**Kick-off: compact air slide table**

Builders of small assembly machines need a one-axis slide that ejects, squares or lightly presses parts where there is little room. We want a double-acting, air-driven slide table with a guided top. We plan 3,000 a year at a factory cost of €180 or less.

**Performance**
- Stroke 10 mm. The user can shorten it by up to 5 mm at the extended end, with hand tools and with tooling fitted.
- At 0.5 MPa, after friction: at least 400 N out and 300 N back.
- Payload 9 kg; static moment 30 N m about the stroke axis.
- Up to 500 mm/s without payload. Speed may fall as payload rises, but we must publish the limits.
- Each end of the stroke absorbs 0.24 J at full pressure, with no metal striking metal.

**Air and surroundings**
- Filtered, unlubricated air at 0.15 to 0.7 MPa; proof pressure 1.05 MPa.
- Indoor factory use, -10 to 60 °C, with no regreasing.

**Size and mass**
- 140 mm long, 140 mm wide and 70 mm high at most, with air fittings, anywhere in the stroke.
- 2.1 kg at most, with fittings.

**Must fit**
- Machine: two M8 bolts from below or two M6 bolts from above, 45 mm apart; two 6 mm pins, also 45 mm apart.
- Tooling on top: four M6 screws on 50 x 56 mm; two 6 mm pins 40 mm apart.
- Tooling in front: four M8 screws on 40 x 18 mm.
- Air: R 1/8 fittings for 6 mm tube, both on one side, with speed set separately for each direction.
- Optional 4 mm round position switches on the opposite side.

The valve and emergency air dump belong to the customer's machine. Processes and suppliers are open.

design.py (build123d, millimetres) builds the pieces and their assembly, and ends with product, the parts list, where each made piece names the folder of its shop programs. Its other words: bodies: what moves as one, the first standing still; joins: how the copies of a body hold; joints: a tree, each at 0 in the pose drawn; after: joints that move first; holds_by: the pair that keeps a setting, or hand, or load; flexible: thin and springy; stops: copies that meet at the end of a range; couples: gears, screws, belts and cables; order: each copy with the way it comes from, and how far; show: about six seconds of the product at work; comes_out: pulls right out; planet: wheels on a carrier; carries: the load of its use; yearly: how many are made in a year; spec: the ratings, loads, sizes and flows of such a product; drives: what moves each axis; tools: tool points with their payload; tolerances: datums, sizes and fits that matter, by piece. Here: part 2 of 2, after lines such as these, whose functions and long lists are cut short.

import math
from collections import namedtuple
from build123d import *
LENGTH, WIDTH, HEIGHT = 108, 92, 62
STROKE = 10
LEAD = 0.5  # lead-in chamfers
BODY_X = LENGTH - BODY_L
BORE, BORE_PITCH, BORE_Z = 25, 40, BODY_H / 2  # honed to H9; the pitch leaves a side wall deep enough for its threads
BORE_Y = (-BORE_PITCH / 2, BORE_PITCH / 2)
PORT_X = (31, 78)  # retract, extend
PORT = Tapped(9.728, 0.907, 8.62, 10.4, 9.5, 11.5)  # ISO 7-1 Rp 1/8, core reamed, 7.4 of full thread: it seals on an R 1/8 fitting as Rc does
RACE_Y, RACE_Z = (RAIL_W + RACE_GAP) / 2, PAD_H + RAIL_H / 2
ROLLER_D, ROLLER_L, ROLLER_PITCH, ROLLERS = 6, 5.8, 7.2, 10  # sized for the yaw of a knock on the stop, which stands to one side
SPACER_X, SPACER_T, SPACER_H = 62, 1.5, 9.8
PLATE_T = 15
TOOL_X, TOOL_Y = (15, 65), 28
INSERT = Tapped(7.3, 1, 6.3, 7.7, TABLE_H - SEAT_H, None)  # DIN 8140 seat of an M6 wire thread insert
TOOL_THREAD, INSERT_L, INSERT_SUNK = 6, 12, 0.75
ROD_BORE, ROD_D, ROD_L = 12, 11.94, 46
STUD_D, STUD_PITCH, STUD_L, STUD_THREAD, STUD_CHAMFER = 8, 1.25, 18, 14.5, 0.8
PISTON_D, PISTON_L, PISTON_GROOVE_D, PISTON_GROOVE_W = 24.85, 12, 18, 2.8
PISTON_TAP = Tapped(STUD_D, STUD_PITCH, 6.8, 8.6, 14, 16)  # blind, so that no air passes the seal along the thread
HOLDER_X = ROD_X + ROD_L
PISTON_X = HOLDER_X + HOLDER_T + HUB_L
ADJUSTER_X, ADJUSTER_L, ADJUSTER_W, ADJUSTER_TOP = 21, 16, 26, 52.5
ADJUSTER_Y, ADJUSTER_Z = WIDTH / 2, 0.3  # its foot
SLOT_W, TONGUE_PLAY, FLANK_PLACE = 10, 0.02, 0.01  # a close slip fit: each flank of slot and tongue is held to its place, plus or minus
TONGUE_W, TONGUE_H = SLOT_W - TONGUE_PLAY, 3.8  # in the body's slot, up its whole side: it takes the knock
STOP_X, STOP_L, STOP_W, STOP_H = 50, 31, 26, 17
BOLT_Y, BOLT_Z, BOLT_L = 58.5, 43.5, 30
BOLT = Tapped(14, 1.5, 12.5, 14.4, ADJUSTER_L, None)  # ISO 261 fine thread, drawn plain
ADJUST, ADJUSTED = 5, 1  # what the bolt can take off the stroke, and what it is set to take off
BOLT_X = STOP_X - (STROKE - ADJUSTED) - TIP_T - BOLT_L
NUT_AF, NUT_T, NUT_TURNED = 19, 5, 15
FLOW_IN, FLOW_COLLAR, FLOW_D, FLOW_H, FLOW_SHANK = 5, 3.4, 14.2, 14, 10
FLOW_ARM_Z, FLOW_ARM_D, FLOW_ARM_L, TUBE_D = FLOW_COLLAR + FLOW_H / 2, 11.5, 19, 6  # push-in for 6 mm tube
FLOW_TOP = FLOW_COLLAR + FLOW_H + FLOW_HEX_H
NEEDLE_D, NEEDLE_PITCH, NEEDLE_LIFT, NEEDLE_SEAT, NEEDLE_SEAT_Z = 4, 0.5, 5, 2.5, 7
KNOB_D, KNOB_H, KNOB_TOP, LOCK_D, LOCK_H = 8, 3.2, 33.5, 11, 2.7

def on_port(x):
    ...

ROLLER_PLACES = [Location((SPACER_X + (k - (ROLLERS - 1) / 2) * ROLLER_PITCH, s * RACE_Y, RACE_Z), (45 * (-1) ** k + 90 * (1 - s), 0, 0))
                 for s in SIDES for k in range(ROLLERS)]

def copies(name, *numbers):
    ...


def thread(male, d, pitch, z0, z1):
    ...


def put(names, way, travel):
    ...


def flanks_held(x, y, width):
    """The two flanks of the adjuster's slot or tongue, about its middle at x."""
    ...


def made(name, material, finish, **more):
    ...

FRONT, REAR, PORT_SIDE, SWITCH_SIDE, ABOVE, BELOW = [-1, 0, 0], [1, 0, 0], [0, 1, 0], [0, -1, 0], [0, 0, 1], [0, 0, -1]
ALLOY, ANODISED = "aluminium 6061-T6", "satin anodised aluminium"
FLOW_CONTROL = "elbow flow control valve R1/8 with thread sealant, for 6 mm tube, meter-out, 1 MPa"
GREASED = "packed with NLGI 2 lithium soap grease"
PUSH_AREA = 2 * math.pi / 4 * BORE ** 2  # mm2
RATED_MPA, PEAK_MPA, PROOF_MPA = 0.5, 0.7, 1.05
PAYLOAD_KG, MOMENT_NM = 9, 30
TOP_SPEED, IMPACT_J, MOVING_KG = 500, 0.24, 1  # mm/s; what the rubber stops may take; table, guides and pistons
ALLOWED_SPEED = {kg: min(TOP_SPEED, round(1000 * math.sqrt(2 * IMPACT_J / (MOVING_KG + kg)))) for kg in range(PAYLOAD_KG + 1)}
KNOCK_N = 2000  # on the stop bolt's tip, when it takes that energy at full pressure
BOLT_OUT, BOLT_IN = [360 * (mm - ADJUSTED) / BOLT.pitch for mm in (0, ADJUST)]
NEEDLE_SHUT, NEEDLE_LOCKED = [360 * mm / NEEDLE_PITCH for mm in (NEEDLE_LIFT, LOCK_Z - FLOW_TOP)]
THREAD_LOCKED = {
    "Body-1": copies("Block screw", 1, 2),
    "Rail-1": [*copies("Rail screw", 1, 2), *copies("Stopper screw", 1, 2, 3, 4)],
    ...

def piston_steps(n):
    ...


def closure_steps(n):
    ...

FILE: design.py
def row(n):
    return [f"Roller spacer-{n}", *copies("Roller", *range((n - 1) * ROLLERS + 1, n * ROLLERS + 1))]


def row_steps(n):
    """A nest holds the rollers at their tilts while they snap into the spacer."""
    spacer, *rollers = row(n)
    return {"group": f"row {n}", "steps": [{"put": [spacer]}, put(rollers, PORT_SIDE, 10)]}


def race_steps(n, side):
    guide = [{"put": [f"Guide-{n}"]}, put([f"Guide stopper-{n}"], FRONT, 10), put([f"Stopper screw-{n + 4}"], FRONT, 12),
             put([f"Guide stopper-{n + 2}"], REAR, 10), put([f"Stopper screw-{n + 6}"], REAR, 12)]
    return [row_steps(n), put([f"@row {n}"], side, 10), {"group": f"guide {n}", "steps": guide}, put([f"@guide {n}"], side, 10)]


def cycle(stroke, seconds):
    """Out, press, and back."""
    return [{"move": {"slide": end}, "seconds": seconds} for end in (stroke, stroke, 0)]


def flow_control(n):
    return [f"Flow control {part}-{n}" for part in ("stud", "elbow", "needle", "nut")]


def flow(n, chamber):
    """From a flow control's tube socket, through the near bore and the cross drilling, to the far bore."""
    return {"of": "air", "bar": 10 * PEAK_MPA, "bore": 1.5,
            "in": list((on_port(PORT_X[n - 1]) * Pos(FLOW_ARM_L - 2, 0, FLOW_ARM_Z)).position), "out": chamber,
            "open": {f"needle {n}": 0}, "shut": {f"needle {n}": NEEDLE_SHUT}}


# Supply: filtered air at 0.15 to 0.7 MPa from an outside 5/2 valve; a dump valve ahead of it is the emergency stop.
# The rear flow control feeds both head chambers (extend), the front one both rod chambers (retract).
# Nothing is electric: optional switches in the side grooves would sense the magnet.
# The gaps behind the end plate and at the stop bolt close with full force: the machine that takes the slide guards them.
product = {
    "name": "Twin-bore air slide table, 25 mm bore, 10 mm stroke",
    "yearly": 3000,
    "pieces": {
        **made("Body", ALLOY, ANODISED),
        **made("Table", ALLOY, ANODISED),
        **made("End plate", ALLOY, ANODISED),
        **made("Adjuster block", ALLOY, ANODISED, threads=[{"male": False, "d": BOLT.d, "pitch": BOLT.pitch,
               "from": [0, BOLT_Y - ADJUSTER_Y, BOLT_Z - ADJUSTER_Z], "to": [ADJUSTER_L, BOLT_Y - ADJUSTER_Y, BOLT_Z - ADJUSTER_Z]}]),
        **made("Stop block", ALLOY, ANODISED),
        **made("Rail", "tool steel O1", "ground steel"),
        **made("Guide", "tool steel O1", "ground steel"),
        **made("Rail stopper", "stainless steel 304", "stainless steel"),
        **made("Guide stopper", "stainless steel 304", "stainless steel"),
        **made("Roller spacer", "acetal (POM)", "white plastic"),
        **made("Rod", "stainless steel 303", "stainless steel", threads=[thread(True, STUD_D, STUD_PITCH, ROD_L + STUD_L, ROD_L + STUD_L - STUD_THREAD)]),
        **made("Piston", ALLOY, ANODISED, threads=[thread(False, STUD_D, STUD_PITCH, 0, PISTON_TAP.length)]),
        **made("Magnet holder", ALLOY, "aluminium"),
        **made("Rod cover", ALLOY, ANODISED),
        **made("Seal support", "brass C360", "nickel"),
        **made("Head cap", "acetal (POM)", "dark grey plastic"),
        **made("Floating bush", "stainless steel 303", "stainless steel"),
        **made("Thrust collar", "stainless steel 303", "stainless steel"),
        **made("Rod bumper", "TPU", "#a08c3c plastic"),
        **made("End bumper", "TPU", "#a08c3c plastic"),
        **made("Stop tip", "TPU", "#a08c3c plastic"),
        **made("Stop bolt", "free-cutting steel 11SMnPb30", "nickel", threads=[thread(True, BOLT.d, BOLT.pitch, 0, BOLT_L)]),
        "Roller": {"bought": "cylindrical roller 6 x 5.8 for crossed roller guides, 62 HRC, crowned, sorted to 2 um", "material": "bearing steel 100Cr6", "finish": "steel", "grams": 1.3},
        "Magnet": {"bought": "bonded neodymium ring magnet 23 x 15 x 3, axial, 0.65 T, epoxy coated", "material": "neodymium", "finish": "black", "grams": 4.3},
        "Piston seal": {"bought": f"pneumatic piston seal 25 x 18 x 2.4, NBR, {GREASED}", "material": "rubber NBR", "finish": "black rubber", "grams": 0.6},
        "Rod seal": {"bought": f"pneumatic U-cup rod seal 12 x 18 x 4, NBR, {GREASED}", "material": "rubber NBR", "finish": "black rubber", "grams": 0.6},
        "O-ring": {"bought": "ORING 23x1.5", "material": "rubber NBR"},
        "Retaining ring": {"bought": "DIN 472 internal circlip 27 x 1.2", "material": "spring steel", "finish": "blackened steel", "grams": 1.7, "flexible": True},
        "Thread insert": {"bought": "DIN 8140 wire thread insert M6 x 12, A2", "material": "stainless steel 304", "finish": "dark stainless steel", "grams": 1.3,
                          "threads": [thread(True, INSERT.d, INSERT.pitch, INSERT_L, 0), thread(False, TOOL_THREAD, INSERT.pitch, INSERT_L, 0)]},
        "Lock nut": {"bought": "thin hexagon lock nut M14 x 1.5, 19 across flats, nickel plated", "material": "steel", "finish": "nickel", "grams": 6,
                     "threads": [thread(False, BOLT.d, BOLT.pitch, 0, NUT_T)]},
        "Flow control stud": {"bought": FLOW_CONTROL, "material": "brass", "finish": "nickel", "grams": 11,
                              "threads": [thread(True, PORT.d, PORT.pitch, 2, -FLOW_IN), thread(False, NEEDLE_D, NEEDLE_PITCH, FLOW_TOP, FLOW_ARM_Z + 3)]},
        "Flow control elbow": {"bought": FLOW_CONTROL, "material": "PBT-GF30", "finish": "#a9adab plastic", "grams": 3},
        "Flow control needle": {"bought": FLOW_CONTROL, "material": "brass", "finish": "nickel", "grams": 3,
                                "threads": [thread(True, NEEDLE_D, NEEDLE_PITCH, KNOB_TOP - KNOB_H, NEEDLE_SEAT_Z + NEEDLE_LIFT)]},
        "Flow control nut": {"bought": FLOW_CONTROL, "material": "brass", "finish": "nickel", "grams": 2,
                             "threads": [thread(False, NEEDLE_D, NEEDLE_PITCH, 0, LOCK_H)]},
        "Passage plug": {"bought": "BALL 5"},
        "Rail dowel": {"bought": "ISO2338 5x12"},
        "Plate dowel": {"bought": "ISO2338 4x12"},
        "Rail screw": {"bought": "ISO4762 M6x35", "finish": "nickel"},
        "Guide screw": {"bought": "ISO7380 M5x22", "finish": "nickel"},
        "Plate screw": {"bought": "ISO4762 M6x20", "finish": "nickel"},
        "Block screw": {"bought": "ISO4762 M6x30", "finish": "nickel"},
        "Rod screw": {"bought": "ISO10642 M6x25", "finish": "nickel"},
        "Stopper screw": {"bought": "ISO7380 M3x6", "finish": "stainless steel"},
        "Preload screw": {"bought": "ISO4026 M5x12", "finish": "blackened steel"},
    },
    "tolerances": {
        "Body": flanks_held(ADJUSTER_X + ADJUSTER_L / 2 - BODY_X, ADJUSTER_Y - TONGUE_H / 2, SLOT_W),
        "Adjuster block": flanks_held(ADJUSTER_L / 2, -TONGUE_H / 2, TONGUE_W),
    },
    "bodies": {
        "frame": ["Body-1"],
        "table": ["Table-1", "End plate-1", "Stop block-1", "Magnet-1", *copies("Block screw", 3, 4), *copies("Preload screw", 1, 2, 3),
                  *copies("Stopper screw", 5, 6, 7, 8),
                  *[c for name in ("Guide screw", "Guide stopper", "Thread insert") for c in copies(name, 1, 2, 3, 4)],
                  *[c for name in ("Guide", "Plate dowel", "Plate screw", "Rod", "Rod bumper", "Magnet holder", "Piston", "Piston seal",
                                   "Thrust collar", "Floating bush", "Rod screw") for c in copies(name, 1, 2)]],
        "spacers": copies("Roller spacer", 1, 2),  # each row travels by itself, at the same speed
        **{f"roller {n}": [f"Roller-{n}"] for n in range(1, 2 * ROLLERS + 1)},
        "stop bolt": ["Stop bolt-1", "Stop tip-1"],
        "lock nut": ["Lock nut-1"],
        **{f"needle {n}": [f"Flow control needle-{n}"] for n in (1, 2)},
        **{f"needle nut {n}": [f"Flow control nut-{n}"] for n in (1, 2)},
    },
    "joins": [
        *[[c, "Body-1", "press"] for c in [*copies("Passage plug", 1, 2), *copies("Rail dowel", 1, 2)]],
        *[[c, "Table-1", "press"] for c in copies("Plate dowel", 1, 2)],
        *[[f"Rod bumper-{n}", f"Rod-{n}", "press"] for n in (1, 2)],
        ["End bumper-1", "Body-1", "snap"],
        ["Stop tip-1", "Stop bolt-1", "snap"],
        ["Magnet-1", "Magnet holder-1", "glue"],
        *[[c, row(n)[0], "snap"] for n in (1, 2) for c in row(n)[1:]],
        *[[c, tapped, "glue"] for tapped, screws in THREAD_LOCKED.items() for c in screws],
    ],
    "joints": [
        {"name": "slide", "type": "slide", "on": "frame", "moves": "table", "at": [SPACER_X, 0, RACE_Z], "axis": FRONT, "range": [0, STROKE],
         "after": {"adjuster": BOLT_OUT}},
        {"name": "spacers", "type": "slide", "on": "frame", "moves": "spacers", "at": [SPACER_X, 0, RACE_Z], "axis": FRONT, "range": [0, STROKE / 2]},
        *[{"name": f"roller {n}", "type": "hinge", "on": "spacers", "moves": f"roller {n}", "at": list(place.position), "axis": list(place.z_axis.direction)}
          for n, place in enumerate(ROLLER_PLACES, 1)],
        # The bolt can be backed right out, and the rod bumpers then end the stroke; its working range is given
        {"name": "adjuster", "type": "screw", "on": "frame", "moves": "stop bolt", "at": [ADJUSTER_X, BOLT_Y, BOLT_Z], "axis": REAR,
         "pitch": BOLT.pitch, "range": [BOLT_OUT, BOLT_IN], "after": {"lock nut": BOLT_IN}, "holds_by": ["Lock nut-1", "Adjuster block-1"]},
        {"name": "lock nut", "type": "screw", "on": "stop bolt", "moves": "lock nut", "at": [ADJUSTER_X, BOLT_Y, BOLT_Z], "axis": FRONT,
         "pitch": BOLT.pitch, "range": [0, 360 * (ADJUSTER_X - BOLT_X + LEAD) / BOLT.pitch], "comes_out": True},
        *[{"name": f"needle {n}", "type": "screw", "on": "frame", "moves": f"needle {n}", "at": [BODY_X + x, WIDTH / 2 + FLOW_TOP, BORE_Z],
           "axis": SWITCH_SIDE, "pitch": NEEDLE_PITCH, "range": [0, NEEDLE_SHUT], "holds_by": [f"Flow control nut-{n}", f"Flow control stud-{n}"]}
          for n, x in enumerate(PORT_X, 1)],
        *[{"name": f"needle nut {n}", "type": "screw", "on": f"needle {n}", "moves": f"needle nut {n}", "at": [BODY_X + x, WIDTH / 2 + FLOW_TOP, BORE_Z],
           "axis": SWITCH_SIDE, "pitch": NEEDLE_PITCH, "range": [0, NEEDLE_LOCKED]} for n, x in enumerate(PORT_X, 1)],
    ],
    "stops": [{"joint": "slide", "at": 0, "between": ["End plate-1", "End bumper-1"]},
              {"joint": "slide", "at": STROKE, "between": ["Stop block-1", "Stop tip-1"]}],
    # The preload screws press the rollers between rail and guides, so they roll, and travel half as far as the table.
    "couples": [{"follows": "spacers", "drive": "slide", "ratio": 0.5, "between": ["Roller-1", "Rail-1"], "friction": True, "planet": True},
                *[{"follows": f"roller {n + 1}", "drive": "slide", "ratio": math.degrees(1 / ROLLER_D), "between": [f"Roller-{n + 1}", f"Guide-{n // ROLLERS + 1}"],
                   "friction": True, "planet": True} for n in range(2 * ROLLERS)]],
    "drives": [{"joint": "slide", "by": ["Body-1", "Piston-1"], "rated": round(RATED_MPA * PUSH_AREA), "peak": round(PEAK_MPA * PUSH_AREA),
                "speed": TOP_SPEED, "brake": False}],
    "tools": [{"on": "Table-1", "at": [PLATE_T + sum(TOOL_X) / 2, 0, HEIGHT], "payload_kg": PAYLOAD_KG, "speed_with_payload": ALLOWED_SPEED[PAYLOAD_KG]}],
    "carries": [{"on": ["Table-1"], "newtons": round(9.81 * PAYLOAD_KG)}],
    "order": [
        {"put": ["Body-1"]},
        put(copies("Passage plug", 1, 2), SWITCH_SIDE, 10),
        put(copies("Rail dowel", 1, 2), ABOVE, 15),
        put(["End bumper-1"], FRONT, 10),
        piston_steps(1), put(["@piston 1"], FRONT, 70),  # bores, rods and seals are greased first
        piston_steps(2), put(["@piston 2"], FRONT, 70),
        *closure_steps(1), *closure_steps(2),
        put(copies("Retaining ring", 1, 2), FRONT, 12),
        put(copies("Retaining ring", 3, 4), REAR, 12),
        # Rail and guides are equally high: they are pushed together on a flat plate, with a greased row between each pair of grooves.
        {"group": "roller guide", "steps": [
            {"put": ["Rail-1"]},
            put(["Rail stopper-1"], FRONT, 10),
            put(copies("Stopper screw", 1, 2), FRONT, 15),
            put(["Rail stopper-2"], REAR, 10),
            put(copies("Stopper screw", 3, 4), REAR, 12),
            *race_steps(1, SWITCH_SIDE), *race_steps(2, PORT_SIDE)]},
        {"group": "guide unit", "steps": [
            {"put": ["Table-1"]},
            put(copies("Thread insert", 1, 2, 3, 4), ABOVE, 16),
            put(copies("Plate dowel", 1, 2), FRONT, 12),
            put(["@roller guide"], BELOW, 20),
            put(copies("Guide screw", 3, 4), BELOW, 25),
            put(copies("Preload screw", 1, 2, 3), SWITCH_SIDE, 18),
            put(copies("Guide screw", 1, 2), BELOW, 25)]},
        put(["@guide unit"], ABOVE, 20),
        put(copies("Rail screw", 1, 2), BELOW, 50),
        put(copies("Thrust collar", 1, 2), FRONT, 10),
        put(["End plate-1"], FRONT, 15),
        put(copies("Plate screw", 1, 2), FRONT, 30),
        put(copies("Floating bush", 1, 2), FRONT, 20),
        put(copies("Rod screw", 1, 2), FRONT, 30),  # run in, then tightened with the table pulled out and the rod held by its flats
        put(["Stop block-1"], PORT_SIDE, 15),
        put(copies("Block screw", 3, 4), PORT_SIDE, 36),
        put(["Adjuster block-1"], PORT_SIDE, 15),
        put(copies("Block screw", 1, 2), PORT_SIDE, 36),
        {"group": "stop bolt", "steps": [{"put": ["Stop bolt-1"]}, put(["Stop tip-1"], REAR, 10)]},
        put(["@stop bolt"], FRONT, 25),
        put(["Lock nut-1"], FRONT, 20),
        put(flow_control(1), PORT_SIDE, 15),
        put(flow_control(2), PORT_SIDE, 15),
    ],
    "show": [*cycle(STROKE - ADJUSTED, 0.7), {"move": {"lock nut": BOLT_IN, "adjuster": BOLT_IN}, "seconds": 0.5},
             *cycle(STROKE - ADJUST, 0.4), {"move": {"lock nut": 0, "adjuster": BOLT_OUT}, "seconds": 0.5},
             *cycle(STROKE, 0.7), {"move": {"adjuster": 0}, "seconds": 0.3}],
    "spec": {
        "size": [None, WIDTH + KNOB_TOP, HEIGHT],
        "grams": 1800,
        "impact_joules": IMPACT_J,
        "speed_by_payload_kg": ALLOWED_SPEED,
        "mates": [["Body-1", "M8"], ["End plate-1", "M8"], ["Thread insert-1", "M6"]],
        "loads": [{"in": "Body-1", "bar": 10 * PROOF_MPA},
                  {"on": "Stop block-1", "newtons": KNOCK_N, "way": REAR, "at": [STOP_X, BOLT_Y, BOLT_Z]},
                  {"on": "Stop bolt-1", "newtons": KNOCK_N, "way": FRONT, "at": [BOLT_X + BOLT_L, BOLT_Y, BOLT_Z]},
                  {"on": "Table-1", "newtons": round(1000 * MOMENT_NM / TOOL_Y), "way": BELOW, "at": [SPACER_X, TOOL_Y, HEIGHT]}],
        # A shut needle stops only the exhaust: the flow control's check valve still lets the supply in
        "flows": [flow(1, [HOLDER_X - 8, BORE_Y[0] - 9, BORE_Z]), flow(2, [PISTON_X + PISTON_L + 6, BORE_Y[0], BORE_Z + 11.6])],
    },
}
